# Robot vacuum with mop

**Who and why**
- Households in flats with hard floors and rugs. They want floors vacuumed and wiped in one pass, with little attention.

**What it must do**
- Cover several rooms in planned lanes, also in the dark, at 0.3 m/s.
- Hold 0.3 L of dust and 0.25 L of water. Neither job may need the robot turned over.
- Give 8 kPa of suction with the inlet shut.
- Run 2 hours on the lowest setting. Draw 55 W at full suction.
- Leave no more than 20 mm unswept in a room's corner.
- Cross door sills of 18 mm. Stop at stairs.

**What it must fit**
- Under furniture with 105 mm clear; between chair legs 360 mm apart.
- At most 3.5 kg, empty.
- Our battery pack: 14.4 V, 2.6 Ah, 37 × 37 × 70 mm.
- Our dock: two contacts 81 mm apart, 20 V, 1.5 A, with an infrared beacon.

**What it must survive**
- A hand leaning on the top: 100 N.
- A low shelf pushing back near its highest point: 60 N.
- A chair leg against the front, off centre: 100 N.
- Hair, grit and drips of water.

**Rules**
- Plastics that enclose the battery: UL 94 V-0.
- The owner changes the battery with an ordinary screwdriver.

**Volume, price, maker**
- 100,000 a year; works cost at most €85.
- We are an injection moulder with an assembly line. The largest press closes with 450 t. Our tools take straight slides, but no lifters or collapsing cores.

**Design reasoning**

## What the rooms ask

I plan for 3.14 kg, or 31 N. The loads that matter:

- **Hand on top:** right over one wheel, with half the robot's weight, 100 + 31 / 2 = 115 N on that tyre.
- **Collision:** ½ × 3.14 × 0.3² = 0.14 J. Stopped in 4 mm, that averages 35 N, so the 100 N case rules.
- **Energy:** 14.4 × 2.6 = 37 Wh. Two hours allow 18.7 W on average; at 55 W the pack lasts about 40 minutes.

## Main choices

| Question | Taken | What loses, and why |
|---|---|---|
| Finding the way | Laser scanner in a turret | A ceiling camera saves 18 mm of height but is blind in the dark. The 105 mm limit leaves room for the turret. |
| Dust and water | Side by side in one rear drawer | A flat tank over a 285 × 105 pad needs over 8 mm of water and two 2 mm walls. Those 12 mm would lift the fan, which has 3 mm free above it. |
| Wiping | Still pad under the drawer | Two turning discs scrub harder, but need another motor and gears. The €85 decides. |
| Wheel drive | Brushed motor, four spur stages | A gearless brushless hub motor must make all its torque at 88 rpm, with more magnet and copper. The €85 decides again. |
| Suspension | Arm pivoted 65 mm ahead of the axle | With the pivot behind, forward traction would unload the tyre. Here it adds 27/65 = 0.4 of itself to the tyre's load, once the arm is off its stop. |

The body is 320 mm across. The underside lies at 10 mm, the top at 77, the turret's cap at 95. An inner chassis carries scanner and main board over the battery and the side brush's motor.

## Wheels that stay on the floor

Each arm is also the gear case, and drops 22°, or 25 mm at the tyre. That exceeds an 18 mm sill, so the tyres still reach the floor when the front is up. A spring pulls 15.5 N at 37.5 mm above the pivot: 15.5 × 37.5 / 65 = 9 N at the tyre. Two such forces stay well under the robot's weight, which should hold the arms on their upper stops.

The train gives 2.5 × 2.75 × 2.92 × 2.83 = 56.8:1. At 0.3 m/s a 65 mm tyre turns at 88 rpm and the motor at 5,000. The axle runs in a 6 × 10 mm bush: 115 / (6 × 10) = 1.9 MPa on average, more at the wheel's end.

| Axis | Needs (drag assumed) | Has |
|---|---|---|
| Wheel | Rug drag of 15% of weight: 2.3 N × 32.5 mm = 0.075 N m | 0.14 N m steady, 0.48 peak, 132 rpm |
| Main roller | 2 N × 19 mm = 0.038 N m | 0.048 steady, 0.11 peak, 1,100 rpm |
| Side brush | 0.5 N × 75 mm = 0.038 N m | 0.06 steady, 132 rpm |
| Fan | 8 kPa, inlet shut | 42 mm impeller at 46,000 rpm: 101 m/s at the tip, 32 W at the shaft |

The side brush uses the wheels' gears, and the roller's train shares two of them. That saves gear moulds.

## From floor to filter

The roller's housing floats 7° on two trunnions, about 5 mm at the roller, so it follows rugs. Runners under its guard lift it. A foam seal joins its spout to the drawer. Air passes a flap, screen and pleated filter, then a duct to the fan.

The drawer's outlet wall slants by 7°, so it closes on the duct's seal only near the end of its travel instead of rubbing along it.

A round body leaves 160 × (√2 − 1) = 66 mm in a corner. The side brush stands 135 mm from the centre and sweeps a 75 mm radius. It reaches 50 mm past the rim and leaves 16.

A spigot opens the tank's valve as the drawer shuts. A small pump feeds four outlets over the pad.

## Feeling chairs and shelves

The bumper floats back 4 mm and rocks. Two switches trip after 1.8 mm and tell left from right. The other 2.2 mm pass in 7 ms at full speed, too soon to stop, so ribs on the bumper land on the deck's edge.

The turret's cage rocks on its front ears and presses a switch with its tail. A push of about 1.6 × 80 / 19.5 = 6.6 N trips it. Under 60 N each of four 4.6 mm posts takes 15 N at 17 mm. Even as a free cantilever it sees about 20 MPa.

## Pieces and how they are made

| Pieces | Material | Process |
|---|---|---|
| Chassis, inner chassis, battery hatch | PC-ABS V0 | Injection moulded |
| Upper housing, top panel, bumper, strip, turret cage and cap | PC-ABS | Injection moulded |
| Wheel housings, arms, gear cases and covers, roller housing | PA6-GF30, stiff round the gears | Injection moulded |
| Gears | Acetal running on PA6 | Injection moulded |
| Drawer, tank cover, lid; window | PC, clear; dark but open to infrared | Injection moulded |
| Wheels, guard, lip strip, roller core and caps, bearing cap, duct, sensor hood, keys, latch, water rail, mop plate | ABS | Injection moulded |
| Caster fork and roller, tail roller, pivot clamps; brush hub | Acetal; PA6 | Injection moulded |
| Tyres, rubbing band, guard lip, hub cap | TPE | Injection moulded |
| Roller blades, brush arms; fill plug | NBR; silicone | Pressed |
| Seals, felt washer, inlet flap, mop pad | Foam, felt, NBR, microfibre | Die-cut |
| Axles, pivot rods, caster shaft and pin | Steel C10C | Cold headed |
| Charging pads | Brass, nickel plated | Stamped |
| Springs | Spring steel; stainless beside the tank | Coiled |
| Boards | FR4 | Etched, reflowed |

At 100,000 a year moulds pay, and they shape the pieces: 0.6° of draft, rounded roots on most walls, and leaning steps where mould halves shut on each other. The largest shadow is the upper housing's, at most 744 cm². At 0.5 t/cm² it needs 372 t. Clips and latches are placed where the mould's halves or straight slides reach them.

Bought: motors, fan, scanner, pump, battery, filter, valve, switches, sensors, sockets, loudspeaker, bristles, magnets, bushes, bearing, pins, screws, grommets, tapes, the caster's clip and the battery's contacts.

## Leads and hoses

Leads run from sockets round the main board's edge. The wheel motors' leads have a loop for the arm's swing. Drop sensors and bumper switches have a spare way, so their plugs fit no power socket. Silicone hoses, 2 × 4 mm, join tank, pump and rail. Walls in the chassis keep a pump leak from the wheel and the loudspeaker.

## Building and opening it

1. Build wheel modules, gearboxes, roller unit, caster and drawer aside.
2. Load the chassis, mostly from above, then the inner chassis, scanner and boards.
3. Slide in the drawer, plug in the keys, lower the top, and drive seven screws from below.
4. Push on the bumper and screw its strip from below.
5. Fit battery, roller, guard, side brush and mop from below.

The owner pinches two latches to free the roller. One screw under a cap holds the side brush.

## Check against the brief

| Target | Verdict |
|---|---|
| 105 mm clear; legs 360 mm apart | Met: 95 high, 320 across; the soft side brush folds |
| 3.5 kg | Met: 3.14 kg |
| Planned lanes, in the dark | To be tested; the scanner needs no light |
| 0.3 m/s | Met: 132 rpm at the wheel gives 0.45 m/s |
| 0.3 L dust, 0.25 L water | Met by calculation: about 0.305 L of dust and 0.253 L of water, each to the brim. The wall between them stands 38.5 mm left of the middle. At 40 mm the tank would lose 65 × 52 × 1.5 mm = 5.1 ml and just miss, with about 0.248 L. Both rooms are to be measured on the first mouldings |
| No turning over | Met: the drawer leaves at the rear |
| 8 kPa | To be tested; it falls once air flows |
| 2 h; 55 W | To be tested; the fan's 40 W leaves 15 for the rest. Of these the assumed drags take 8 at the motors' shafts, scanner and pump 2.5. Whether motor losses and boards fit in what remains, and the fan too within 18.7 W, must be worked out |
| Corner within 20 mm | Met in reach: 16 mm with the rim against both walls, 20 at 2.7 mm off each; the controller must keep inside that |
| 18 mm sill | Missed as drawn: the rim starts at 17 mm, so a square sill meets its bevel and pushes the bumper in. The rim and the ramp behind it must start above 18 mm; what that takes from the bumper's height has to be worked out, and the climb is to be tested. Lifting half the weight over the edge takes 15.5 N × 29 mm = 0.45 N m; the 0.48 peak rests on an assumed efficiency, so torque and grip must be calculated first |
| Stairs | To be tested; all three drop sensors lie in the front half, so reversing is blind. The controller therefore lets it back up only along the track it has just driven forwards, or out of its dock, which the manual tells the owner to set up well away from stairs; how far the wheels slip on that track is to be tested |
| 100 N on top, 100 N on bumper | To be tested |
| 60 N on turret | Posts see 20 MPa against about 50 at yield, but their roots are drawn sharp and need a radius; roots, welds and the thin ears to be tested |
| Pack and dock | Met in size: pocket for the pack, pads 81 mm apart, 1 A charger. The pocket's rib and blades need a groove and a socket in the pack, which the buyer has yet to confirm. Two receivers seek the beacon; homing is to be tested |
| V-0 round battery | Met by chassis, inner chassis and hatch; the bought contact block's grade is to be confirmed, and the upper housing over the main board is not V-0. The rule doesn't ask it to be, as the inner chassis lies between it and the battery |
| Battery change | Met: two screws |
| Hair, grit, drips | To be tested; the roller's driven end has a sealed bearing |
| 450 t, straight slides | Met at an assumed 0.5 t/cm²: 372 t. The press allows 0.6; a filling analysis must confirm the pressure |
| €85 | Not costed; brushed motors, shared gears and the still pad serve it. Pieces and assembly must be priced before release |

The still pad presses with only about 2 N, an estimate. It wipes dust film, not dried stains. Whether that will do for the price is a question for the buyer; if not, the plate needs springs. Nothing lifts the damp pad off rugs yet: a lift must be added, or the buyer asked whether owners may take the mop off first.

## Still open

Release waits for the higher rim and ramp that the 18 mm sill asks for, and for rounded roots on the turret's posts; the model that follows doesn't have them yet. It also waits for the costing, for the sums and tests named above, and for the buyer's answers on the pack, the wiping and the damp pad.

design.py (build123d, millimetres) builds the pieces and their assembly, and ends with product, the parts list, where each made piece names the folder of its shop programs. Its other words: bodies: what moves as one, the first standing still; joins: how the copies of a body hold; joints: a tree, each at 0 in the pose drawn; after: joints that move first; flexible: thin and springy; stops: copies that meet at the end of a range; couples: gears, screws, belts and cables; followers: pushed along until they touch; rolls: how it runs on the floor; springs: their two ends; cables: drawn only; order: each copy with the way it comes from, and how far; show: about six seconds of the product at work; along: threaded on before the wire is fixed; limbs: a latch, tab or flap that bends as part of its piece; yearly: how many are made in a year; spec: the ratings, loads, sizes and flows of such a product; turn: leaves its place by turning; drives: what moves each axis. Part 1 of 5:

FILE: design.py
"""Robot vacuum with mop. The front is -y, the origin lies on the floor under the middle of the drive axle."""

import math
from functools import cache

from build123d import *


# ---------------------------------------------------------------- moulding and screws
WALL = 2.5  # shells
STRONG = 3  # the decks that carry load
THIN = 2  # inner housings and covers
DRAFT = 0.6  # degrees
SHUT_OFF = 3  # degrees, at an edge along which the two halves of a mould close on each other
COVE, THIN_COVE = WALL / 2, THIN / 2  # inside corners
GATE_GROOVE = (2, 0.6)  # in which the scar of a gate passes a face that it would rub on: wide, deep
BOSS, PILOT, CLEAR = 6, 2.3, 3.2  # for 2.9 thread-forming screws
SMALL_BOSS, SMALL_PILOT, SMALL_CLEAR = 5, 1.75, 2.4  # for 2.2 thread-forming screws
FILLED_PILOT = 1.85  # for the same screws in glass-filled nylon
BARB, LEAD_IN = 0.7, 0.3
SIDES = (-1, 1)  # the robot's right, then its left

# ---------------------------------------------------------------- body
RADIUS = 160
HEIGHT = 95
TOP = 77
BELLY = 10  # floor clearance
FLOOR = BELLY + WALL
RIM = 17  # lower edge of the side wall
LIP_LOW, LIP_TOP, LIP_R = 19.6, 22, 145  # the chassis lip over the bumper strip
FLAT_R, NECK_R = 134, 141.6  # front half of the underbody
TAIL_FLAT_R, TAIL_R = 149, 156.6  # rear half of the underbody
SPLIT = 2.5  # where the rear wall begins
DECK, DECK_R = 69.5, 148
DECK_TOP = DECK + STRONG
TRAY_LOW, TRAY_BACK, TRAY_NOTCH, TRAY_FOOT = 52.7, -23, (48, -128), 17.5  # the inner chassis
TRAY_TOP = TRAY_LOW + STRONG
TRAY_SCREWS = [(-62, -50), (-6, -66), (96, -88)]
PANEL_LOW, PANEL_R = 74.8, 137
WALL_R, WALL_TOP_R = 159.5, 157.5
WELLS = [(-75.5, -65.5), (75.5, -65.5), (-148, 14), (148, 14), (-40, -132.5), (-78.6, 125), (78.6, 125)]
WELL_BORE, WELL_D, WELL_TOP = 8.5, 11.7, 60
HOOKS = [(side * x, y) for side in SIDES for x, y in ((102, -80), (129, -25), (147, 34), (113, 96))]  # clips of the top panel
HOOK_W = 14
VENT_ROWS, VENT_PITCH, VENT_Z, VENT_X = 6, 5, 30, (86, 116)

# ---------------------------------------------------------------- bumper
BUMP, SWAY, ROCK = 4, 2, 0.78  # it floats: travel back, to either side at its ends, and degrees about its nose
BUMPER_END = SPLIT - BUMP - 0.5
BUMPER_LOW, BUMPER_R, BUMPER_TOP_R, BUMPER_RIM_R = 25, 158.6, 157, 143
BULGE, BULGE_Z, BULGE_X = 0.7, (28, 70), 52  # the raised band either side of the window
STRIP_TOP, STRIP_R, STRIP_SEAT = 19.3, 142.5, 22.5
STRIP_WALL_R, BAND_RIB = 157.3, (158.2, 159, STRIP_TOP + 1.4)  # the rib that keeps the rubbing band on
STRIP_SCREWS = [(153 * math.cos(math.radians(a)), -153 * math.sin(math.radians(a))) for a in (5.5, 39, 66, 114, 141, 174.5)]
BUMPER_BOSS_TOP, BUMPER_STOPS = 34, (14, 60, 100)
SILL_X, SILL_R, SILL_TOP = 55, 151.5, 27.2  # the rib under the window
NOSE_PIN, END_PIN, GUIDE_D = (19.5, -144.6), (144.5, -27), 4  # the strip's pins run in slots at the nose, and between stops at the ends
STRIP_END = ((STRIP_WALL_R - 2.6, BUMPER_END), (140, -11))  # cut on the slant
WINDOW_W, WINDOW_Z, WINDOW_R = 90, (29, 67), 3
WINDOW_T, WINDOW_LEDGE, WINDOW_BARBS = 1.8, 2.5, (-28, 0, 28)
RETURN_X, RETURN_Y, RETURN_Z, RETURN_D = 58, (-140.5, -124), 40, 6  # return springs
FEELER, FEELER_Z, FEELER_GAP = (72, -121.5), 35, 0.3  # bumper switches: on after 1.8 of the bumper's 4

# ---------------------------------------------------------------- turret and keys
TURRET = (0, -32)
TURRET_HOLE, CAGE_R, CAGE_BORE = 83, 40.2, 67
CAP_D, CAP_LOW, CAP_RECESS = 78, 89, 45
POST_R, POST_W, POST_ANGLES = 36, 4.6, (25, 155, 205, 335)
CAGE_EAR_R, CAGE_EAR_W, CAGE_EAR_ANGLES, CAGE_SEAT, CAGE_EAR_TOP = 45, 6.5, (65, 115, 245, 295), 71.5, 72.8
CAGE_WELL, CAGE_SHOULDER, CAGE_THREAD = CAGE_SEAT - 0.6, (3, 2.2), 5  # the cage rocks on its front ears, under shoulder screws
TURRET_SWITCH, TURRET_BOARD, TURRET_BOARD_SCREW = (0, 10.5), (26, 11), 9.5  # under the cage's tail
TURRET_ROW, TURRET_LEAD = 1.2, -3.9  # on that board: the switch with its screws, and the wires
KEY_Y, KEY_W, KEY_L, KEY_TRAVEL = -115, 29, 14, 0.25
KEY_FLANGE, KEY_PLAY = 1, 0.3  # under the panel, so that no tolerance holds a switch down
TACT_H = 4.3
LIDAR_EARS, LIDAR_SEAT = [(-32, -60), (32, -60), (43, -28), (-68, -27)], 60
LIDAR_HEAD_D, LIDAR_MOTOR_X, BELT_Z, BELT_D, LIDAR_PULLEYS = 60, -48, 66, 1.5, (54, 7)

# ---------------------------------------------------------------- gearing
MESHES = [(0.5, 12, 30), (0.6, 12, 33), (0.7, 12, 35), (0.8, 12, 34)]  # module, pinion, wheel, from the motor on
ROLLER_MESHES = MESHES[:2] + [(0.7, 12, 24), (0.7, 24, 13)]
SHIFT, BACKLASH = 0.3, 0.16  # in modules
LOW_ROW, HIGH_ROW = (2.5, 5.5), (5.8, 9.3)  # the two rows of teeth, above the motor's face
CASE_FLOOR, CASE_RIM, CASE_TOP, CASE_WALL = 2, 9.7, 11.7, 1.8
HUB_Z = (CASE_FLOOR + 0.1, CASE_RIM - 0.1)
PIN_D, PIN_L, PIN_Z = 2, 10, 0.85
MOTOR_CIRCLE = 12.6
GEAR_GATE, OUTPUT_GATE = 3.2, 7  # from the axis, on a shoulder outside the hub's thrust face
AXLE_D, AXLE_HEX, AXLE_SQUARE, AXLE_SHOULDER, AXLE_END = 6, 7, 4.2, -8.2, -14
BUSH_D, BUSH_L, BUSH_SEAT, AXLE_JOURNAL = 10, 10, 9.91, 5.98
HUB_SEAT = AXLE_END - 1.5
MOTORS = {  # can, its length, shaft, boss, screws from the middle, their thread
    "wheel": (24.4, 30.8, 2, 6.4, 8.5, 2),
    "brush": (32, 19.5, 2, 6.4, 8.5, 2),
    "roller": (27.7, 47, 2.3, 10, 8, 2.5),
}
SHAFT_L = 8

# ---------------------------------------------------------------- drive wheels
TRACK, TYRE_D, TYRE_W, RIM_D, TREADS = 212, 65, 17, 56, 22
AXLE = (0, TYRE_D / 2)
TYRE_GAP = 0.8
ARM_X = TRACK / 2 + TYRE_W / 2 + TYRE_GAP
PIVOT, PIVOT_D, PIVOT_SEAT, PIVOT_L, PIVOT_KNURL = (-65, 27), 3, 2.97, 41, 3.5
DROOP = 22  # degrees, 25 mm at the tyre
WHEEL_TRAIN = (150, 195, 132.6, 227.5)  # the way from each shaft to the next, from the axle on
ARM_LUGS = [(17.5, 36), (-18, 18.6), (-60.5, 45)]
WELL_X, WELL_Y, TYRE_LANE = (95, 129.5), (-40, 27.5, 38), 118.3
HOUSING_FRONT, MOTOR_BAY = -70, (80, -61.5, -26)  # inside faces
HOUSING_ROOF, HOUSING_STEP = 66.5, 58.5
HOUSING_EARS, HOUSING_EAR_T = [(88, -68.5), (135.5, -5), (126.5, 35)], 3
EYE, PEG_Y, SPRING_X, WHEEL_SPRING_D = (-49, 64.5), 20, 123.7, 6
EYE_D, PEG_D = 2.2, 3.2
WHEEL_SPRING_Y = (EYE[0] + EYE_D / 2, PEG_Y + PEG_D / 2)  # where its hooks bear
DROP_SWITCH, SWITCH_SEAT, SWITCH_PEG, SWITCH_PILOT = (104, -34), 59.5, 1.85, 1.35  # on from 19 degrees of droop, 21.5 mm at the tyre
SWITCH_BLADE = (-58, -55.6, 51, 65)  # on the arm
SWITCH_T, SWITCH_PITCH, LEVER_HINGE, LEVER_L, LEVER_LIFT, LEVER_TRAVEL = 5.8, 6.5, (-5.4, 5.3), 10.8, 35, 33  # it switches after 9 degrees
SWITCH_TAGS = (5.08, 0)  # common and normally open, from its middle toward the lever's hinge

# ---------------------------------------------------------------- caster, charging pads, drop sensors, battery
CASTER, CASTER_WELL, CASTER_ROOF, CASTER_BOSS_TOP = (0, -112.5), 46, 29, 40
CASTER_GROOVE = (3.2, CASTER_BOSS_TOP + 0.1, CASTER_BOSS_TOP + 0.75)  # for a DIN 6799 clip
TRAIL, CASTER_D, CASTER_W, CASTER_SHAFT, CASTER_PIN = 10, 18, 15, 4, (3, 24)
FORK_LOW, FORK_RIM, FORK_RIBS = (7.5, 5.5), 13.8, (-7, 0, 7)  # its underside is a cone of 30 degrees
CHIN = ((-147, RIM + 0.3), (-122, BELLY))  # one ramp under the front drop sensor and the caster's well
PAD, PAD_SIZE, PAD_T, PAD_TAB, PAD_RISE, PAD_FRAME = (40.5, -113), (20, 16), 0.4, 5, 7, (27, 21, 1)
CLIFFS = [((0, -141.3), 0), ((-138, -47), -71), ((138, -47), 71)]  # place, turn
CLIFF_L, CLIFF_W, CLIFF_SEAT, CLIFF_LEDGE, LOBE_LOW = 22, 7, 20.2, 18.8, RIM  # the sensors' clips lie above the rim's lower edge
HATCH_X, HATCH_Y, HATCH_SCREWS = (6.5, 70), (-100, -20.7), [(12, -85), (12, -33)]
HATCH_GATE = -56  # where the rebate is nicked for the hatch's gate scar
HATCH_TONGUES, TONGUE_W = (-88, -33), 10  # along the edge opposite the screws
POCKET_X, POCKET_Y, POCKET_ROOF = (22, 61), (-95, -23.5), 50.5
PACK, PACK_AT, PACK_LOW = (37, 70, 37), (41.5, -59), BELLY + 3
PACK_LEAD, PACK_BLADES, PACK_KEY = (41.5, -50), (-4, 0, 4), (9, 2, 2.5)  # its blades; the rib that lets it in one way only: place, width, depth
LABEL = (-55, 3, -88, -23)

# ---------------------------------------------------------------- side brush
BRUSH, BRUSH_R, BRUSH_ANGLE = (-96, -95), 75, 184
BRUSH_HUB_D, BRUSH_HOLE, BRUSH_LOBE, DISH_R, DISH_TOP = 24, 27, 16, 37, 15
BRUSH_CAP, BRUSH_RECESS = (11, 1.2), 6.6
BRUSH_FACE = LIP_TOP + CASE_TOP  # the motor's face
BRUSH_TRAIN = (-10,) * 4  # seen from below
BRUSH_LUGS = [(6, 16.6), (12, -18.6), (72, -9)]
BRUSH_EARS = [(30, 15), (44, -28)]
ARM_ROOT, ARM_SLOPE, ARM_L, ARM_SIZE = (14, 11), 17, 20, (4.4, 4)  # free, the tufts would reach 7 below the floor
STUB_LOW = 8  # the hub's three stubs, which carry the arms
ARM_PEG, TUFT_D, TUFT_SOCKET = (2.5, 4.5), 1.92, (2, 6)

# ---------------------------------------------------------------- main roller
ROLLER, ROLLER_X, ROLLER_R = (8, 19), -4, 19
CORE_L, CORE_R, CORE_BORE, GROOVE_R, VEE = 144, 12, 17, 10.2, 4.5
END_CAP_T, ROLLER_SQUARE, ROLLER_POSE = 4.5, 6, -35
BLADE_T, BRISTLE_T, FELT_T = 1.6, 3, 0.5
TUNNEL_R, TUNNEL_X = 20.5, (-86, 74)
FLOAT_AT, FLOAT = (48, 30), 7
SPOUT_X, SPOUT_Z, SPOUT_END, SPOUT_FLANGE, INLET_SEAL_T = (-29, 21), (23, 37), 53.1, 4.5, 6
SPOUT_LEAN = FLOAT / 2 + DRAFT  # its face is parallel to the bin's at half float
TRUNNION_D, SADDLE_X, CLAMP_X = 5, (62, 65.5), 68.3
FLOAT_ARM_X, FLOAT_ROOT = (SADDLE_X[0] - 3.8, SADDLE_X[0] - 0.1), ROLLER[1] - 0.5
SADDLE_TOP = FLOAT_AT[1] + TRUNNION_D / 2 + 0.1
ROLLER_TRAIN = (95, 100, 25, 5)
ROLLER_LUGS = [(-8.6, 38), (29.3, 31.8), (40, 57)]
GEAR_X = TUNNEL_X[1] + THIN
ROLLER_BEARING, BEARING_Z, BEARING_BOSS = (10, 15, 4), -3, 18  # 6700-2RS
STUB_Z = 2.3  # where the socket gear's pin begins
GUARD_X, GUARD_Y, GUARD_Z = (-92.5, 80.5), (-17, 42), (9.3, 11.5)
MOUTH_X, MOUTH_Y = (-81, 73), (-9, 25.5)
LATCH_X, LATCH_Y, LATCH_LOW = (38, 57), (35.5, GUARD_Y[1]), 5.5  # the two finger recesses, each with a tab in its middle
LATCH_T, LATCH_GAP, LATCH_Z, LATCH_TOP = 2, 4.5, 17, 31  # each tab is the free leg of a U
GUARD_TONGUES, GUARD_TONGUE_W, LOOP_Y = (-72, ROLLER_X, 69), 7, (-23, -19.5)  # they lie in loops of the housing
FRONT_BAR_LOW, RUNNER_LOW = 6.3, 2.6
BAR_LOW, LIP_T, LIP_STRIP_T, LIP_BOSS, LIP_TIP, LIP_ROOT = 7.3, 1, 3.5, 4.4, (21, 0.1), MOUTH_Y[1] - 0.5
LIP_SEAT = BAR_LOW - 0.8 * LIP_T  # bosses let the strip squeeze the lip by a fifth
LIP_WEB = 1.6  # under the sunk heads
LIP_SCREWS = [(ROLLER_X + k * 45, 29.5) for k in (-1.5, -0.5, 0.5, 1.5)]
BEARING_CAP_X, BEARING_CAP_W = (-88.3, -81.3), 12

# ---------------------------------------------------------------- bin, tank and mop
BIN_X, BIN_FRONT, BIN_R, BIN_RIM = 71, 57, 157.6, 65
BAY_X, BAY_FRONT, BAY_END, LEDGE_X = BIN_X + 0.6, BIN_FRONT - 1, 135, 60
DUST_X, DUST_Y = 38.5, 122.5  # the wall between 0.3 l of dust and 0.25 l of water
DUST_WALL, ROOM_R = 2.1, 2  # at the rim: that wall, and the corners of both rooms
WEDGE_Y, WEDGE = 90.5, 7  # ahead of this the outlet's wall runs inward, so that it meets the duct's seal only in the last 8 mm
FILTER_X, FILTER_Y, FILTER_Z, FILTER_SEAL_T, SCREEN_T = (-63.5, -53.5), (61.5, 120.5), (16.3, 63.3), 4, 1.2
FLAP, FLAP_TOP, FLAP_ROOT = (54, 22, 0.5), 43, 38.5
LID_X, LID_Y, LID_R, LID_GAP = (-64, 38), (60, 122), 2.6, 0.4
LID_SEAL_W, LID_SEAL_T, LID_REBATE = 2.2, 1.5, 1
LID_HINGE, LID_KNUCKLES, KNUCKLE, LID_SWING = (129.5, 66.6), (-56, 26), (4.6, 7), 116
PIN_SEAT, PIN_THROAT = 2.05, 1.85  # the keyholes for the pins of lid and rear roller
LID_CATCH_X, LID_CATCH_Z, LID_LIP = -13, 57, 0.8
LID_HOOK = (BIN_FRONT - LID_LIP - 0.1, LID_CATCH_Z - 0.1)  # its inner face, and the top of its barb
VALVE, VALVE_HOLE, SPIGOT_D, SPIGOT_BORE = (51, 18.8), 7, 3.2, 1.8
FILL, FILL_D = (55.5, 105), 16
CATCH_X, CATCH_Y, CATCH_SHELF, CATCH_TRAVEL, CATCH_LOW = 11, 147, 44, 2.2, 49.5
CATCH_NOSE, BUTTON_X, GRIP_LIP = (147.6, 153), 7.9, 34
CATCH_SPRING_Y, CATCH_SPRING_D = CATCH_Y + 4.3, 5
MOP_X, MOP_FRONT, MOP_R, MOP_T, PLATE_TOP = 142.5, 43, 152.5, 3, 9.6
MOP_NOTCH, MOP_TAB = (18, 133, 41), (18, 12, 146)
EDGING_W, EDGING_T = 3, 2.4  # the tape sewn round the pad
SKI_Y, SKI_R, SKI, PLATE_FRONT = 58, 10, 30, 46.6  # the pad's front edge rises, and the plate's with it
MOP_PEGS = [(side * 45, y) for side in SIDES for y in (75, 125)]
TAPES, TAPE_SIZE = [(-105, 72), (105, 72), (0, 100)], (36, 25, 0.8)
MAGNETS, MAGNET_D, MAGNET_T = [(-45, 100), (45, 100)], 8, 2
TAIL_ROLLER_Y, TAIL_ROLLER_Z, TAIL_ROLLER_D = 143, 4.5, 8  # on the bin: off the floor until the front climbs, or the mop is off
RAIL_Y, RAIL_X, RAIL_W, RAIL_TOP, FEED_X = 48.5, 57, 6.4, 16.5, 36
OUTLETS = [(-56, 2), (-10, 1.4), (10, 1.4), (56, 2)]  # place, bore
PUMP, PUMP_EARS, PUMP_SEAT = (104, 60), [(84, 62), (104, 75.8)], 20

# ---------------------------------------------------------------- fan, boards, loudspeaker
FAN, FAN_TURN, FAN_H, FAN_EYE, IMPELLER_D = (-106, 74), 20, 15, 22, 42
FAN_RPM = 46000  # with the inlet shut; its driver holds the power, so it runs slower with the air flowing
DUCT_TOP, FAN_SEAL_T = 33, 2
FAN_LOW = DUCT_TOP + 0.7 * FAN_SEAL_T
FAN_EARS, FAN_SEAT = [(-130, 49), (-80.5, 47.5), (-80.5, 109)], 41
VOLUTE, OUTLET_L, FOAM_T, FAN_THREAD = (23, 29), 30, 6, 8
DUCT_W, DUCT_MOUTH, DUCT_SEAL_T = 30, -BIN_X - 1.6, 3  # the mouth, at WEDGE_Y
DUCT_END = FAN[0] - FAN_EYE / 2 - 3.7
DUCT_EARS, DUCT_SEAT = [(-100, FAN[1] + side * 19.5) for side in SIDES], 19
SPEAKER = (93, 101)
PCB = 1.6
MAIN_AT, MAIN_SIZE = (0, -99, 58), (144, 54)
MAIN_POSTS = [(-48, -112), (48, -112), (-13, -78), (13, -78)]
KEY_BOARD, KEY_BOARD_SCREW, KEY_WIRES = (78, 18), 35, (-5, -3, -1, 1, 3, 5)
TURRET_WIRES, TURRET_TAP = (-1, 1), (23, 5.5)  # the turret switch's pair, and where it ends on the key board
EYE_BOARD, EYE_BOARD_Y, EYE_BOARD_Z = (56, 26), -137, 36
EYES, EYE_PITCH, EYE_ROW, HOOD_DEPTH, HOOD_PEGS = (-16, 0, 16), 8, 8.5, 11, [(-20, 2.4), (20, 2.4)]
SOCKETS = {  # JST PH, side entry: ways, the way that the mouth faces, its place along that edge of the main board
    "right wheel": (8, 180, 16), "right drop sensor": (5, 180, 0), "side brush": (2, 180, -10), "right bumper": (3, 180, -18),
    "left wheel": (8, 0, 16), "left drop sensor": (5, 0, 0), "left bumper": (3, 0, -18),
    "fan": (6, 90, -56.2), "lidar": (4, 90, -43.2), "roller": (2, 90, 49.5), "pump and speaker": (4, 90, 58.4),
    "front sensors": (8, -90, -17), "keys": (6, -90, 55), "front drop sensor": (5, -90, 11.5), "pads": (2, -90, 38),
}  # drop sensors and bumper switches have a spare way, so that their plugs fit no socket that carries power
SOCKET_WAYS = sorted({ways for ways, _, _ in SOCKETS.values()})
POWER_SOCKET, POWER_SOCKET_SIZE = 39.5, (15, 11.8, 9)  # JST VH, for the battery: its place on the rear edge; deep, wide, high
VH_PITCH, VH_ROW, VH_HOLE = 3.96, 13.4, 1.7  # its pins: apart, behind its mouth, their holes
EYE_SOCKET = (-15.8, -10.5)
SOCKET_DEPTH, SOCKET_H = 7.6, 4.8

# ---------------------------------------------------------------- catalogue sizes
SPEAKER_D = 28  # outside diameter
SPEAKER_H = 5  # depth over all
SPEAKER_RIM = 2  # width of the gasket on the rim
SPEAKER_RIM_H = 0.6  # gasket thickness
SPEAKER_TRAY = 2.6  # basket depth, rim to floor
SPEAKER_FLOOR = 22  # diameter of the basket's floor
SPEAKER_CUP = 13.5  # magnet cup diameter
SPEAKER_VENT = 2.2  # vents in the floor
GROMMET_HOLE = 6  # hole in the panel
GROMMET_T = 1.5  # panel thickness
GROMMET_BORE = 4  # bore, for the fan's screw
GROMMET_OD = 9  # flange diameter
GROMMET_F = 1.5  # flange thickness, each side
GROMMET_H = 4.5  # height over all


# ================================================================ outlines and features
def polar(r, degrees, about=(0, 0)):
    return about[0] + r * math.cos(math.radians(degrees)), about[1] + r * math.sin(math.radians(degrees))


def heading(a, b):
    return math.degrees(math.atan2(b[1] - a[1], b[0] - a[0]))


def disc(at, d):
    return Face(Wire.make_circle(d / 2, Plane((*at, 0))))


def outline(points, r=0):
    face = Face(Wire.make_polygon([(*p, 0) for p in points]))
    return face.fillet_2d(r, face.vertices()) if r else face


def rect(x0, x1, y0, y1, r=0):
    (x0, x1), (y0, y1) = sorted((x0, x1)), sorted((y0, y1))
    return outline([(x0, y0), (x1, y0), (x1, y1), (x0, y1)], r)


def patch(at, w, h, r=0):
    return rect(at[0] - w / 2, at[0] + w / 2, at[1] - h / 2, at[1] + h / 2, r)


def hull(*circles):
    """The outline of a band drawn tight round circles (centre, radius)."""
    start = now = min(circles, key=lambda c: c[0][1] - c[1])
    normal, runs = -90, []
    while not runs or now != start or len(runs) < 2:
        ways = [((heading(now[0], c[0]) - math.degrees(math.acos((now[1] - c[1]) / gap)) - normal + 1e-6) % 360, c)
                for c in circles if (gap := math.dist(now[0], c[0])) > abs(now[1] - c[1])]
        turn, ahead = min(ways)
        normal += turn - 1e-6
        runs.append((now, ahead, normal))
        now = ahead
    edges = []
    for (a, b, normal), (_, _, onward) in zip(runs, runs[1:] + runs[:1]):
        edges.append(Edge.make_line(polar(a[1], normal, a[0]), polar(b[1], normal, b[0])))
        edges.append(Edge.make_three_point_arc(*[polar(b[1], normal + (onward - normal) % 360 * k, b[0]) for k in (0, 0.5, 1)]))
    return Face(Wire(edges))


def stadium(a, b, d):
    return hull((a, d / 2), (b, d / 2))


def prism(face, z0, z1, draft=DRAFT, on=Plane.XY):
    """The outline at z0, drawn to z1; it narrows on the way by the draft."""
    solid = Solid.extrude(face.moved(Pos(0, 0, z0)), (0, 0, z1 - z0))
    if draft:
        walls = [f for f in solid.faces() if abs(f.normal_at().Z) < 0.5]
        solid = solid.draft(walls, Plane((0, 0, z0), z_dir=(0, 0, z1 - z0)), draft)
    return solid.moved(on.location)


def turned(points, at=(0, 0), rounds=None):
    """A profile (r, z) turned about an upright axis; rounds gives corners a radius by their number."""
    face = Face(Wire.make_polygon([(r, 0, z) for r, z in points]))
    for k, radius in (rounds or {}).items():
        face = face.fillet_2d(radius, [face.vertices().sort_by_distance((points[k][0], 0, points[k][1]))[0]])
    return Solid.revolve(face, 360, Axis.Z).moved(Location((*at, 0), (0, 0, 90)))


def pad(faces, z0, z1, draft=DRAFT, on=Plane.XY, mode=Mode.ADD):
    add([prism(f, z0, z1, draft, on) for f in (faces if isinstance(faces, list) else [faces])], mode=mode)


def pocket(faces, z0, z1, draft=DRAFT, on=Plane.XY):
    pad(faces, z0, z1, draft, on, Mode.SUBTRACT)


def level(shape, z):
    """The edges of a shape that lie at one height."""
    return [e for e in shape.edges() if all(abs((e @ k).Z - z) < 1e-4 for k in (0, 0.5, 1))]


def ridges(solid):
    """The edges at which two faces of a solid meet in an outside corner."""
    for edge in solid.edges():
        normals = [f.normal_at(edge @ 0.5) for f in solid.faces() if edge in f.edges()]
        if len(normals) == 2 and normals[0].get_angle(normals[1]) > 40 and not solid.is_inside(edge @ 0.5 + (normals[0] - normals[1]) * 0.05):
            yield edge


def domed(face, z0, z1, r, on=Plane.XY):
    """A prism whose far end meets its walls in a radius: a cap, or the room in a pocket."""
    solid = prism(face, z0, z1)
    return solid.fillet(r, level(solid, z1)).moved(on.location)


def rooted(solid, z, r, way=1):
    """What stands of a wall or post on a floor at z, with a fillet round its root; way is -1 if it hangs."""
    floor = prism(patch((0, 0), 3 * FAR, 3 * FAR), z, z - way * FAR, 0)
    whole = (solid + floor).solid()
    return whole.fillet(r, [e for e in level(whole, z) if e.length < 3 * FAR - 1]) - floor


def webbed(faces, r):
    """Outlines run together, with a radius wherever two of them meet."""
    corners = [v for f in faces for v in f.vertices()]
    meet = lambda face: [v for v in face.vertices() if min(math.dist(v, c) for c in corners) > 1e-3]
    return [f.fillet_2d(r, meet(f)) if meet(f) else f for f in (Sketch() + [f if f.normal_at().Z > 0 else -f for f in faces]).faces()]


def gate_shoulder(gate, z0, z1):
    pad(disc((0, 0), 2 * gate + 1.6), z0, z1, 0)


def gate_grooves(places, gate, z, way):
    """Rings in a case's wall, in which the gate scars of its gears go round."""
    wide, deep = GATE_GROOVE
    add([turned([(gate - wide / 2, z), (gate + wide / 2, z), (gate + wide / 2 - 0.3, z + way * deep), (gate - wide / 2 + 0.3, z + way * deep)], at) for at in places], mode=Mode.SUBTRACT)


def posts(places, d, root, tip):
    """Round posts, d across at the tip."""
    pad([disc(p, d) for p in places], tip, root, -DRAFT)


def coved_posts(places, d, floor, tip):
    """The same on a floor, with a fillet round each root."""
    add([rooted(prism(disc(p, d), tip, floor - 1, -DRAFT), floor, THIN_COVE) for p in places])


def coved_walls(groups, floor):
    """Walls and posts (outlines, height) that run together on a floor, with a fillet at each root and junction."""
    heights = sorted({top for _, top in groups})
    for top in heights:
        walls = [prism(plan, floor - 1, top) for plan in webbed([face for faces, height in groups if height >= top for face in faces], THIN_COVE)]
        add([rooted(wall, floor, THIN_COVE) for wall in walls] if top == heights[0] else walls)


def widened(d, height):
    """How wide a drafted post or hole is so far from its narrow end."""
    return d + 2 * height * math.tan(math.radians(DRAFT))


def holes(places, d, z0, z1, on=Plane.XY):
    pocket([disc(p, d) for p in places], z0, z1, 0, on)


def pilots(places, d, mouth, floor):
    """Blind holes for thread-forming screws, d across at half their depth."""
    pocket([disc(p, d + abs(mouth - floor) * math.tan(math.radians(DRAFT))) for p in places], mouth, floor)


def bores(places, d, z0, z1):
    """Holes that two drafted pins form, d across where these meet."""
    for end in (z0, z1):
        pocket([disc(p, d) for p in places], (z0 + z1) / 2, end, -DRAFT)


def lead_ins(mouths, z, way):
    """Chamfers for openings at z that lead along way; the outlines are LEAD_IN wider all round."""
    pocket(mouths, z, z + way * (LEAD_IN + 0.1), 45)


def gasket(outer, inner, thickness):
    with BuildPart() as frame:
        pad(outer, 0, thickness, 0)
        pocket(inner, 0, thickness, 0)
    return frame.part


def both(face):
    return [face, face.mirror(Plane.YZ)]


def pair(x, y):
    return [(side * x, y) for side in SIDES]


ALONG_X = Plane.YZ  # outlines in (y, z), depths in x
ALONG_Y = Plane.XZ  # outlines in (x, z), depths in -y
FAR = 200


# ================================================================ chassis
def wheel_housing_plan(grow, reach=WELL_X[1]):
    """The inside of a wheel housing in plan, grown by a wall; reach is its outer face."""
    x0, x1, (bay, front, back), g = WELL_X[0] - grow, reach + grow, MOTOR_BAY, grow
    tail = [(x1, WELL_Y[1] + g), (TYRE_LANE + g, WELL_Y[1] + g)] if reach > TYRE_LANE else []
    outer = [(x0, HOUSING_FRONT - g), (x1, HOUSING_FRONT - g), *tail[:1], (TYRE_LANE + g, WELL_Y[2] + g), (x0, WELL_Y[2] + g)]
    motor_bay = [(x0, back + g), (bay - g, back + g), (bay - g, front - g), (x0, front - g)]
    face = outline(outer[:2] + tail + outer[-2:] + motor_bay)
    for corners, r in ((outer, THIN_COVE + 0.5 + g), (motor_bay[1:3], 4 + g), (motor_bay[::3] + tail[1:], THIN_COVE)):
        face = face.fillet_2d(r, [face.vertices().sort_by_distance((*p, 0))[0] for p in corners])
    return face


def floating(at):
    """Where a point of the chassis lies, seen from the bumper: at rest, rocked one way, pushed right in, rocked the other way."""
    nose = (0, NOSE_PIN[1])
    rocked = [polar(math.dist(nose, at), heading(nose, at) + side * ROCK, (0, nose[1] - BUMP / 2)) for side in SIDES]
    return [at, rocked[0], (at[0], at[1] - BUMP), rocked[1]]


def lobes(grow=0, swept=False):
    """Bays in the front rim: three for the drop sensors, two beside the caster, one for the side brush."""
    rows = [[(polar(side * (CLIFF_L - CLIFF_W) / 2, turn, at), CLIFF_W / 2 + THIN) for side in SIDES] for at, turn in CLIFFS]
    rows += [[(at, 7.5)] for at in pair(*WELLS[4])] + [[(BRUSH, BRUSH_LOBE)]]
    rows = [[(p, r + grow) for at, r in row for p in (floating(at) if swept else [at])] for row in rows]
    return [hull(*row) if len(row) > 1 else disc(row[0][0], 2 * row[0][1]) for row in rows]


def cliff_plan(grow=0):
    return [stadium(*[polar(side * (CLIFF_L - CLIFF_W) / 2, turn, at) for side in SIDES], CLIFF_W + 2 * grow) for at, turn in CLIFFS]


def guide_slots(width):
    return [stadium((x, y), (x, y + BUMP), width) for x, y in pair(*NOSE_PIN)]


def end_stops():
    """A fork at each end of the lip: the strip's pin is free to move sideways between its two prongs."""
    (x, y), r = END_PIN, GUIDE_D / 2 + 0.15
    return both(rect(x - 7, x + 3.7, y - r - 3, y + BUMP + r + 3.6, 1)), both(rect(x - r - SWAY, FAR, y - r, y + BUMP + r, 1))


def switch_hole(at, side):
    """A switch sits on a peg in its inner hole, and is screwed down through the outer."""
    return at[0] + side * SWITCH_PITCH / 2, at[1]


def rail_plan(width):
    return stadium(*pair(RAIL_X, RAIL_Y), width)


def hatch_plan(grow):
    plate = rect(HATCH_X[0] - grow, HATCH_X[1] + grow, HATCH_Y[0] - grow, HATCH_Y[1] + min(grow, 1), 4 + grow)
    return (plate - disc(CASTER, CASTER_WELL + 4 - 2 * grow)).face()


def pack_key(grow):
    """The rib in the battery's pocket, about the pack's middle."""
    x, width, depth = PACK_KEY
    return rect(x - width / 2 - grow, x + width / 2 + grow, -PACK[1], -PACK[1] / 2 + depth + grow)


def bowl(inset):
    """The underbody's skin, or with an inset the room inside it."""
    low, top, lean = BELLY + inset, LIP_TOP + inset, inset / 3
    knees = {1: WALL, 2: WALL} if inset == WALL else None
    with BuildPart() as tail:
        add(turned([(0, low), (TAIL_FLAT_R - lean, low), (TAIL_R - 0.1 - inset, RIM - 1.5 + inset / 2), (TAIL_R - inset, top), (0, top)], rounds=knees))
        pad(rect(-FAR, FAR, SPLIT + inset, FAR), top, 0, mode=Mode.INTERSECT)
        add(turned([(0, low), (FLAT_R - lean, low), (NECK_R - 0.1 - inset, RIM - 0.5 + inset / 2), (NECK_R - inset, top), (0, top)], (0, BUMP), knees))
    return tail.part


def brush_dish(deeper):
    """The hollow in the underbody that the side brush's arms sweep."""
    return turned([(0, BELLY - 1), (DISH_R + 4 + 4 * deeper, BELLY - 1), (BRUSH_LOBE + 1, DISH_TOP + deeper), (0, DISH_TOP + deeper)], BRUSH)


def from_brush(points):
    """Points of the side brush's gear case, which lies face down, as places on the chassis."""
    return [(BRUSH[0] + u, BRUSH[1] - v) for u, v in points]


def bay_mouth(front):
    """The gap in the rim that the drawer slides through."""
    return prism(rect(-BAY_X + 0.1, BAY_X - 0.1, front, FAR), BELLY - 1, LIP_TOP + 1, -SHUT_OFF)

def make_chassis():
    housing_ears = [p for at in HOUSING_EARS for p in pair(*at)]
    pad_frames = [patch(at, *PAD_FRAME[:2], 2) for at in pair(*PAD)]
    root = FLOOR - 0.05  # of the fillets that run out into the sloping rim
    wells = [disc((0, 0), widened(WELL_D - 1, WELL_TOP - FLOOR + 1)).moved(Location(p, 90)) for p in WELLS]
    bay_walls = both(rect(BAY_X, BAY_X + WALL, BAY_FRONT - WALL, BAY_END)) + [rect(-BAY_X - 1, BAY_X + 1, BAY_FRONT - WALL, BAY_FRONT)]
    ties = both(stadium(WELLS[3], (WELLS[3][0] - 6, WELL_Y[2] + 4.7), 2.6))
    dams = [rect(BAY_X + 20, WELLS[3][0] - 6, WELL_Y[2] + 3.4, WELL_Y[2] + 6), rect(BAY_X + 1, 127, PUMP[1] + 20.5, PUMP[1] + 23.5)]  # keep a leak of the pump from the wheel and the loudspeaker
    with BuildPart() as chassis:
        add(bowl(0))
        pad((disc((0, 0), 2 * LIP_R) & rect(-FAR, FAR, -FAR, SPLIT + 1)).face(), LIP_TOP, LIP_LOW, 0)
        pad(guide_slots(GUIDE_D + 4) + end_stops()[0], LIP_TOP, LIP_LOW, 0)
        pad(pad_frames, BELLY, DISH_TOP, -DRAFT)
        ramp = prism(outline([*CHIN, (CHIN[1][0], TOP), (CHIN[0][0], TOP)]), -FAR, FAR, 0, ALONG_X)
        add(prism(disc(CASTER, CASTER_WELL + 2 * WALL), RIM + 1, FLOOR - 1) & ramp)
        add(bowl(WALL), mode=Mode.SUBTRACT)
        add([prism(lobe, LIP_TOP, BELLY + 1, -DRAFT) & bowl(0.5) for lobe in lobes(0.3)[len(CLIFFS):]])
        with BuildPart(mode=Mode.PRIVATE) as rim:  # what stands on the sloping rim
            add([rooted(prism(plan, LIP_TOP, BELLY + 1, -DRAFT), root, THIN_COVE) for plan in both(wheel_housing_plan(THIN))])
            add([domed(plan, LIP_TOP, root, THIN_COVE) for plan in both(wheel_housing_plan(0))], mode=Mode.SUBTRACT)
            add(turned([(0, BELLY + 1), (DISH_R + 1, BELLY + 1), (DISH_R + 1, FLOOR), (BRUSH_LOBE + 1, DISH_TOP + WALL), (0, DISH_TOP + WALL)], BRUSH))
            coved_posts(housing_ears + from_brush(BRUSH_EARS) + TRAY_SCREWS, BOSS + 0.5, root, LIP_TOP)
            coved_posts([CASTER], CASTER_WELL + 2 * WALL - 0.6, root, CASTER_ROOF + WALL)
            coved_walls([(ties + dams, 41), (wells, WELL_TOP), (bay_walls, DECK)], root)
            pad(both(patch((WELL_X[1] + 3, HOUSING_EARS[1][1]), 4, 4)), BELLY + 1, LIP_TOP)
            pad(both(rect(RETURN_X - 5, RETURN_X + 5, RETURN_Y[1] - 8, RETURN_Y[1] + THIN)), BELLY + 1, RETURN_Z + 4)
            pocket(both(rect(RETURN_X - 3.3, RETURN_X + 3.3, RETURN_Y[1] - 9, RETURN_Y[1] + 0.05)), RETURN_Z + 4.1, BELLY)
            pad(both(rect(RETURN_X - 1, RETURN_X + 1, RETURN_Y[1] - 7.5, RETURN_Y[1] + 1)), BELLY + 1, RETURN_Z - RETURN_D / 2)
            pad(both(patch(FEELER, 11.5, 4.6)), BELLY + 1, FEELER_Z)
            pad(both(patch((EYE_BOARD[0] / 2, EYE_BOARD_Y - PCB / 2), 5, 5.6)), BELLY + 1, EYE_BOARD_Z + 18)
            add(bowl(0.5) + prism(disc((0, 0), 2 * RADIUS), LIP_LOW, TOP, 0), mode=Mode.INTERSECT)
        add(rim.part)
        add(prism(lobes()[0], LIP_TOP, BELLY) & ramp)
        pad(lobes()[1:], LIP_TOP, LOBE_LOW)
        pocket(disc(pair(*WELLS[4])[0], 10), LIP_TOP, LOBE_LOW + WALL)
        pocket(both(rect(EYE_BOARD[0] / 2 - 3, EYE_BOARD[0] / 2 + 0.4, EYE_BOARD_Y - PCB - 0.3, EYE_BOARD_Y + 0.3)), EYE_BOARD_Z + 18, EYE_BOARD_Z)
        pad(both(disc(switch_hole(FEELER, -1), SWITCH_PEG)), FEELER_Z, FEELER_Z + 3, 0)
        pilots(pair(*switch_hole(FEELER, 1)), SWITCH_PILOT, FEELER_Z, FEELER_Z - 5)

        # the caster's boss, the battery pocket and the rebate of its hatch
        coved_posts([CASTER], 8, CASTER_ROOF + WALL, CASTER_BOSS_TOP)
        pad(hatch_plan(WALL), FLOOR - 1, FLOOR + THIN, 0)
        add(rooted(prism(rect(POCKET_X[0] - THIN, POCKET_X[1] + THIN, POCKET_Y[0] - THIN, POCKET_Y[1] + THIN, 4), FLOOR, POCKET_ROOF + THIN), FLOOR + THIN, THIN_COVE))
        coved_posts(HATCH_SCREWS, BOSS, FLOOR + THIN, FLOOR + 10)

        # posts for fan, duct, pump and the roller housing's pivots; seats of the water rail and the loudspeaker
        coved_posts(FAN_EARS, BOSS, FLOOR, FAN_SEAT)
        coved_posts(PUMP_EARS, BOSS, FLOOR, PUMP_SEAT)
        coved_posts(DUCT_EARS, BOSS, FLOOR, DUCT_SEAT)
        pad(both(rect(*SADDLE_X, GUARD_Y[1] + 1.5, BAY_FRONT - 1)), FLOOR - 1, SADDLE_TOP)
        posts(pair(CLAMP_X, FLOAT_AT[0]), BOSS + 0.5, FLOOR - 1, SADDLE_TOP)
        pad(rail_plan(RAIL_W + 2.2), FLOOR - 1, FLOOR + 1, 0)
        pocket([rail_plan(RAIL_W + 0.1), patch((0, RAIL_Y - RAIL_W / 2), 5, 4)], FLOOR, FLOOR + 1, 0)  # with a gap for the rail's gate scar
        pad(disc(SPEAKER, SPEAKER_D + 3.6), FLOOR - 1, FLOOR + 4)
        pocket(disc(SPEAKER, SPEAKER_D + 0.3), FLOOR + 4, FLOOR)
        pocket(disc(SPEAKER, SPEAKER_D - 4), FLOOR, FLOOR - 1, 0)
        pad(pad_frames, BELLY, BELLY - PAD_FRAME[2], 20)

        # from below
        add(brush_dish(0), mode=Mode.SUBTRACT)
        add(domed(disc(CASTER, CASTER_WELL), BELLY, CASTER_ROOF, THIN_COVE), mode=Mode.SUBTRACT)
        pocket([hatch_plan(0.25), patch((HATCH_X[0], HATCH_GATE), 0.5 + 2 * GATE_GROOVE[1], 6, 0.5)], BELLY, BELLY + THIN, 0)
        add(domed(rect(*POCKET_X, *POCKET_Y, 2), BELLY, POCKET_ROOF, 0.8) - prism(pack_key(0).moved(Pos(*PACK_AT)), BELLY, POCKET_ROOF, -DRAFT), mode=Mode.SUBTRACT)
        tongues = [(y - TONGUE_W / 2 - 0.4, y + TONGUE_W / 2 + 0.4) for y in HATCH_TONGUES]
        pocket([rect(HATCH_X[1] - 6.4, HATCH_X[1] + 0.25, *span) for span in tongues] + [rect(POCKET_X[1] + THIN + 0.1, HATCH_X[1] + 0.25, LOOP_Y[0] - 0.6, GUARD_Y[0])], BELLY + THIN, FLOOR + 3, 0)
        pocket([rect(HATCH_X[1], HATCH_X[1] + 6, *span) for span in tongues + [(LOOP_Y[0] - 0.6, GUARD_Y[0])]], FLOOR, FLOOR + 3, 0)
        pocket(rect(*LABEL, 2), BELLY, BELLY + 0.3, 0)
        add([domed(disc(p, WELL_BORE), BELLY, WELL_TOP - THIN, 0.8) for p in WELLS], mode=Mode.SUBTRACT)
        well = outline([(WELL_X[0] + 0.3, WELL_Y[0]), (WELL_X[1] - 0.3, WELL_Y[0]), (WELL_X[1] - 0.3, WELL_Y[1] - 0.3), (TYRE_LANE - 0.3, WELL_Y[1] - 0.3),
                        (TYRE_LANE - 0.3, WELL_Y[2] - 0.3), (WELL_X[0] + 0.3, WELL_Y[2] - 0.3)], 1.5)
        pocket(both(well), LIP_TOP, BELLY - 1, 0)
        pocket(rect(GUARD_X[0] - 0.3, GUARD_X[1] + 0.5, LOOP_Y[1] + 0.1, GUARD_Y[1] + 0.6, 5), BELLY - 1, FLOOR + 3, 0)
        pocket(rect(GUARD_X[1], GEAR_X + CASE_TOP + 1, ROLLER[0] - 7, ROLLER[0] + 8), FLOOR, FLOOR - 1.2, 0)

        # the drawer's bay, and the notches for spout, spigot and fan duct
        pocket(rect(-LEDGE_X, LEDGE_X, BAY_FRONT + 0.5, FAR), BELLY - 1, FLOOR + THIN_COVE, 0)
        pocket(rect(-BAY_X + 0.1, BAY_X - 0.1, BAY_END - 6, FAR), BELLY - 1, LIP_TOP + 1, -DRAFT)
        add(bay_mouth(BAY_END + 1), mode=Mode.SUBTRACT)
        pocket(outline([(BAY_END - 12, FLOOR), (BAY_END - 5, BELLY + 0.4), (BAY_END - 5, FLOOR + 1), (BAY_END - 12, FLOOR + 1)]), -BAY_X + 0.1, BAY_X - 0.1, 0, ALONG_X)  # the ledges lead the drawer up and in
        pocket(both(outline([(LEDGE_X - 1, BAY_END - 17), (LEDGE_X + 3, BAY_END - 5), (LEDGE_X - 1, BAY_END - 5)])), BELLY - 1, FLOOR, 0)
        pocket(rect(SPOUT_X[0] - 9, VALVE[0] + 6, BAY_FRONT - WALL - 1, BAY_FRONT + 1), DECK, FLOOR + 1)
        pocket(rect(-BAY_X - WALL - 2, -BAY_X + 2, FAN[1] - DUCT_W / 2 - 2, FAN[1] + DUCT_W / 2 + 2), DECK, FLOOR)
        pocket(patch((DUCT_END + 2, FAN[1] + DUCT_W / 2 - 3), 4.8, 6.8), FLOOR + 3, FLOOR, 0)
        pocket(hull((FLOAT_AT, TRUNNION_D / 2 + 0.1), ((FLOAT_AT[0], SADDLE_TOP + 3), TRUNNION_D / 2 + 0.2)), -SADDLE_X[1], SADDLE_X[1], 0, ALONG_X)

        # sensor pockets, slots and holes
        pocket(cliff_plan(0.2), LIP_TOP + 1, CLIFF_SEAT)
        pocket(cliff_plan(-1), CLIFF_SEAT, CLIFF_LEDGE, 0)
        pocket(cliff_plan(0.1), CLIFF_LEDGE, BELLY - 1, -DRAFT)
        pocket(guide_slots(GUIDE_D + 0.3) + end_stops()[1], LIP_LOW, LIP_TOP, 0)
        pocket([patch((x + s * (PAD_SIZE[0] / 2 - 0.1), y), 1.2, PAD_TAB + 0.6) for x, y in pair(*PAD) for s in SIDES], BELLY - 2, FLOOR, 0)
        pocket(patch(PACK_LEAD, 14.4, 10.4, 1), POCKET_ROOF, POCKET_ROOF + THIN, 0)
        pocket(patch(PACK_LEAD, 19.4, 15.4, 1), TRAY_LOW - 1.2, TRAY_LOW, 0)  # the battery contacts' flange
        pocket(disc(BRUSH, BRUSH_HOLE), DISH_TOP, LIP_TOP, -DRAFT)
        holes([CASTER], CASTER_SHAFT + 0.15, CASTER_ROOF, CASTER_BOSS_TOP)
        holes(WELLS, CLEAR, WELL_TOP - THIN, WELL_TOP)
        holes([SPEAKER] + [polar(r, 360 / n * k, SPEAKER) for r, n in ((5, 6), (9.5, 10)) for k in range(n)], 3, BELLY, FLOOR)
        pocket([disc((x, RAIL_Y), d) for x, d in OUTLETS], BELLY, FLOOR, 0)
        for places, top, depth in ((housing_ears, LIP_TOP, 7.2), (from_brush(BRUSH_EARS) + TRAY_SCREWS, LIP_TOP, 8.2),
                                   (FAN_EARS, FAN_SEAT, 14), (DUCT_EARS, DUCT_SEAT, 7.7), (PUMP_EARS, PUMP_SEAT, 8.2),
                                   (pair(CLAMP_X, FLOAT_AT[0]), SADDLE_TOP, 12), (HATCH_SCREWS, FLOOR - 1, -10)):
            pilots(places, PILOT, top, top - depth)
    return chassis.part


def tray_plan(inset=0):
    """The inner chassis ends at the wheel housings and leaves the sensors' window free."""
    (x, y), bay = TRAY_NOTCH, MOTOR_BAY[0] - THIN - 1.5
    return (disc((0, 0), 2 * (LIP_R - inset)) - [rect(-FAR, FAR, TRAY_BACK, FAR), rect(-x, x, -FAR, y), *both(rect(bay, FAR, HOUSING_FRONT - THIN - 2, 0))]).face()


def make_inner_chassis():
    motor, lidar_motor = from_brush(BRUSH_SHAFTS)[-1], (TURRET[0] + LIDAR_MOTOR_X, TURRET[1])
    across = [(-29, -32.5, 6.5), (-50, -75, 17), (-64, -45, 17), (-78, 67.5, 116), (-103, 27, 95)]  # y, from, to
    along = [(-64, -27, -59), (-31, -27.5, -64), (-17, -29, -88), (5, -27.5, -84), (69, -26, -56), (69, -76.5, -103), (85, -78, -103), (58, -103, -113)]
    ribs = [rect(x0, x1, y - 1.5, y + 1.5) for y, x0, x1 in across] + [rect(x - 1.5, x + 1.5, y0, y1) for x, y0, y1 in along]
    wells = [disc(p, widened(WELL_D, TRAY_LOW - LIP_TOP)) for p in TRAY_SCREWS]
    with BuildPart() as tray:
        pad(tray_plan(), TRAY_LOW, LIP_TOP)
        add(domed(disc((0, 0), widened(2 * (LIP_R - STRONG), TRAY_LOW - LIP_TOP)), LIP_TOP, TRAY_LOW, COVE), mode=Mode.SUBTRACT)
        pocket(both(rect(0, FEELER[0] + 9, -FAR, 0)), LIP_TOP, RETURN_Z + 6)  # the bumper's springs and switches
        pocket(rect(BRUSH[0] - 26, 0, -FAR, BRUSH[1] + 12), LIP_TOP, BRUSH_FACE + 1)
        add([rooted(prism(plan, TRAY_LOW, TRAY_FOOT), TRAY_LOW, COVE, -1) for plan in webbed(ribs + wells, COVE)])
        pocket(rect(FEELER[0] + 1, FAR, -FAR, HOUSING_FRONT), TRAY_FOOT, LIP_TOP)  # over the chassis's sloping rim
        pocket([disc(p, WELL_D + 1) for p in TRAY_SCREWS], TRAY_FOOT, LIP_TOP)
        pad(tray_plan(), TRAY_LOW, TRAY_TOP, 0)
        posts(LIDAR_EARS, BOSS, TRAY_TOP, LIDAR_SEAT)
        posts(MAIN_POSTS, BOSS, TRAY_TOP, MAIN_AT[2])
        posts(MAIN_POSTS, BOSS, TRAY_LOW, TRAY_LOW - 3)
        posts(LIDAR_EARS[:1], BOSS - 1, TRAY_LOW, TRAY_LOW - 4.5)  # closes the hole that ends in a partition
        openings = [disc(p, WELL_D + 1.5) for p in WELLS[:2] + WELLS[4:5]] + [disc(lidar_motor, 26), hull((motor, 17), ((motor[0] - 49, motor[1] - 10), 3.5)), patch(PACK_LEAD, 15, 11, 1)]
        pocket(openings, TRAY_LOW - COVE, TRAY_TOP, 0)
        pocket(both(stadium((FEELER[0] + 10, -115), (FEELER[0] + 10, -108), 6)), TRAY_LOW, TRAY_TOP, 0)
        pocket([disc(p, WELL_BORE + 0.6) for p in TRAY_SCREWS], TRAY_TOP, LIP_TOP + THIN)
        holes(TRAY_SCREWS, CLEAR, LIP_TOP, LIP_TOP + THIN)
        bores(LIDAR_EARS[1:] + MAIN_POSTS, PILOT - 0.05, TRAY_LOW - 3, LIDAR_SEAT)
        pilots(LIDAR_EARS[:1], PILOT, LIDAR_SEAT, TRAY_LOW - 3)
    return tray.part


def make_battery_hatch():
    with BuildPart() as hatch:
        pad(hatch_plan(0), BELLY, BELLY + THIN, 0)
        pad([rect(POCKET_X[0] + 0.4, POCKET_X[1] - 0.4, y - 0.8, y + 0.8) for y in (POCKET_Y[0] + 8, sum(POCKET_Y) / 2, POCKET_Y[1] - 8)], BELLY + THIN, PACK_LOW, 0)
        edge, low = HATCH_X[1], FLOOR + 0.1
        tongue = outline([(edge - 2.6, BELLY + THIN), (edge, BELLY + THIN), (edge, low), (edge + 2.7, low), (edge + 3.5, low + 0.6), (edge + 3.4, low + THIN), (edge - 1, low + THIN)])
        for y in HATCH_TONGUES:
            pad(tongue, -y - TONGUE_W / 2, -y + TONGUE_W / 2, 0, ALONG_Y)
        holes(HATCH_SCREWS, CLEAR, BELLY, BELLY + THIN)
        holes(HATCH_SCREWS, 5.9, BELLY, BELLY + 0.8)
    return hatch.part


def pad_with_tabs(height, gap):
    """The plate, and its two tabs: they follow a loop of that height, which is open by gap across the top."""
    half = PAD_SIZE[0] / 2
    with BuildPart() as contact:
        with BuildSketch(ALONG_Y):
            with Locations((0, height / 2)):
                RectangleRounded(2 * half, height, 2 * PAD_T)
                RectangleRounded(2 * (half - PAD_T), height - 2 * PAD_T, PAD_T, mode=Mode.SUBTRACT)
            with Locations((0, height)):
                Rectangle(gap, height, mode=Mode.SUBTRACT)
        extrude(amount=PAD_TAB / 2, both=True)
        pad(patch((0, 0), 2 * half - 2, PAD_SIZE[1], 1), 0, PAD_T, 0)
    return contact.part


def charging_pad_blank():
    return pad_with_tabs(2 * PAD_RISE, 2 * PAD_SIZE[0])


def make_charging_pad():
    """Its tabs are folded over the chassis's floor."""
    height = FLOOR - BELLY + PAD_FRAME[2] + 2 * PAD_T
    fold = PAD_RISE - height + 2 * PAD_T - math.pi / 2 * 1.5 * PAD_T
    return pad_with_tabs(height, PAD_SIZE[0] - 4 * PAD_T - 2 * fold)


# ================================================================ upper housing, top panel, turret
def rear_wall_r(z):
    return WALL_R + (WALL_TOP_R - WALL_R) * (z - RIM) / (PANEL_LOW - RIM)


def under_deck(grow=0):
    """The room inside the rear wall."""
    return turned([(0, RIM - 1), (rear_wall_r(RIM - 1) - WALL + grow, RIM - 1), (rear_wall_r(DECK) - WALL + grow, DECK), (0, DECK)])


def wall_rebates():
    # they taper up the inner edges of the rear wall's two ends
    return prism(rect(-WALL_R + 1.5, WALL_R - 1.5, -FAR, SPLIT + 4), RIM, DECK, SHUT_OFF)


def vents(side):
    """Slots in the rear wall: the fan blows out at the robot's right, the loudspeaker sounds at its left."""
    rows = [VENT_Z + k * VENT_PITCH for k in range(VENT_ROWS)]
    return [prism(stadium((side * VENT_X[0], z), (side * VENT_X[1], z), 3.4), -RADIUS + 20, -92, 1, ALONG_Y) for z in rows]


def float_stop_z():
    """The height of the roller tunnel's crown when the housing has floated up."""
    return polar(math.dist(FLOAT_AT, ROLLER), heading(FLOAT_AT, ROLLER) - FLOAT, FLOAT_AT)[1] + TUNNEL_R + THIN


def turret_board_screws():
    return pair(TURRET_BOARD_SCREW, TURRET_SWITCH[1])


def make_upper_housing():
    cage_screws = [polar(CAGE_EAR_R, a, TURRET) for a in CAGE_EAR_ANGLES]
    with BuildPart() as housing:
        add(turned([(0, RIM), (WALL_R, RIM), (WALL_TOP_R, PANEL_LOW), (WALL_TOP_R - THIN, PANEL_LOW), (WALL_TOP_R - THIN - 0.1, DECK_TOP), (0, DECK_TOP)]))
        add(under_deck(), mode=Mode.SUBTRACT)
        pad(rect(-FAR, FAR, SPLIT, FAR), RIM, TOP, mode=Mode.INTERSECT)
        pocket(rect(-BAY_X - 0.4, BAY_X + 0.4, BAY_END - 10, FAR), RIM, DECK)
        add([wall_rebates(), *vents(-1), *vents(1)], mode=Mode.SUBTRACT)
        with BuildPart(mode=Mode.PRIVATE) as front:  # the deck's front half, with the ledge that the bumper slides on
            add(turned([(0, DECK), (DECK_R, DECK), (DECK_R - 0.1, PANEL_LOW - 0.3), (DECK_R - THIN, PANEL_LOW - 0.3), (DECK_R - THIN - 0.1, DECK_TOP), (0, DECK_TOP)]))
            pad(rect(-FAR, FAR, -FAR, SPLIT + 1), DECK, TOP, 0, mode=Mode.INTERSECT)
        add(front.part)
        ribs = [rect(x - 0.8, x + 0.8, -reach, reach) for x, reach in ((-120, 60), (-70, 112), (70, 112), (120, 60))]
        pad(ribs + [rect(-reach, reach, y - 0.8, y + 0.8) for y, reach in ((-95, 92), (20, 150), (70, 135), (120, 95))], DECK_TOP, PANEL_LOW, 0)  # bear the top panel
        pocket(disc(TURRET, 2 * CAGE_EAR_R + 8), PANEL_LOW, CAGE_WELL)
        pad([disc(p, CAGE_EAR_W) for p in cage_screws[2:]], CAGE_WELL, CAGE_SEAT, 0)  # the cage rocks on these
        pad([disc(p, CAGE_EAR_W) for p in cage_screws[:2]], CAGE_WELL, CAGE_SEAT - 2 * KEY_TRAVEL + 0.1, 0)  # and stops on these
        holes(cage_screws, CAGE_SHOULDER[0] + 0.1, CAGE_WELL, CAGE_SEAT)
        posts(turret_board_screws(), SMALL_BOSS, DECK, CAGE_SEAT - TACT_H)
        posts(turret_board_screws(), SMALL_BOSS, CAGE_WELL, CAGE_EAR_TOP)
        holes(turret_board_screws(), SMALL_PILOT, CAGE_SEAT - TACT_H, CAGE_EAR_TOP)
        pocket(patch(TURRET_SWITCH, 10, 7.6, 1), DECK, CAGE_SEAT, 0)
        add(turned([(WALL_TOP_R - 3, DECK), (RADIUS, DECK + 3), (RADIUS, DECK)]) & prism(rect(-BAY_X - 0.4, BAY_X + 0.4, 0, FAR), 0, TOP, 0), mode=Mode.SUBTRACT)  # leads the drawer in
        pad([rect(-71, 19, y - 1.1, y + 1.1) for y in (18, 33.5, 49)] + [rect(x - 1.1, x + 1.1, 17, 50) for x in (-70, -48, -26, -4, 18)], DECK, 50)  # stiffen the deck over the roller
        posts(WELLS, BOSS + 0.5, DECK, WELL_TOP)
        posts(cage_screws, SMALL_BOSS, DECK, DECK - 4)
        posts(pair(KEY_BOARD_SCREW, KEY_Y), SMALL_BOSS, DECK_TOP, PANEL_LOW - 0.1)
        pad(patch((-55, ROLLER[0] - 1), 2.2, 12), DECK, float_stop_z())  # stops the roller housing
        pad(both(patch((20, EYE_BOARD_Y - PCB / 2), 2, 6)), DECK, EYE_BOARD_Z + EYE_BOARD[1] + 0.1)  # hold the sensor board down
        pocket([disc(TURRET, CAGE_BORE), patch((0, KEY_Y), 2 * KEY_W + 4, KEY_L + 2, 3), rect(-5.4, 5.4, CATCH_NOSE[0] - 0.4, CATCH_NOSE[1] + 0.2)], DECK, PANEL_LOW, 0)
        pocket([patch((x - math.copysign(0.5, x), y), 2.4, HOOK_W + 0.6) for x, y in HOOKS], DECK, DECK_TOP, 0)
        pilots(WELLS, PILOT, WELL_TOP, DECK + 0.5)
        holes(cage_screws + pair(KEY_BOARD_SCREW, KEY_Y), SMALL_PILOT, DECK - 4, PANEL_LOW)
    return housing.part
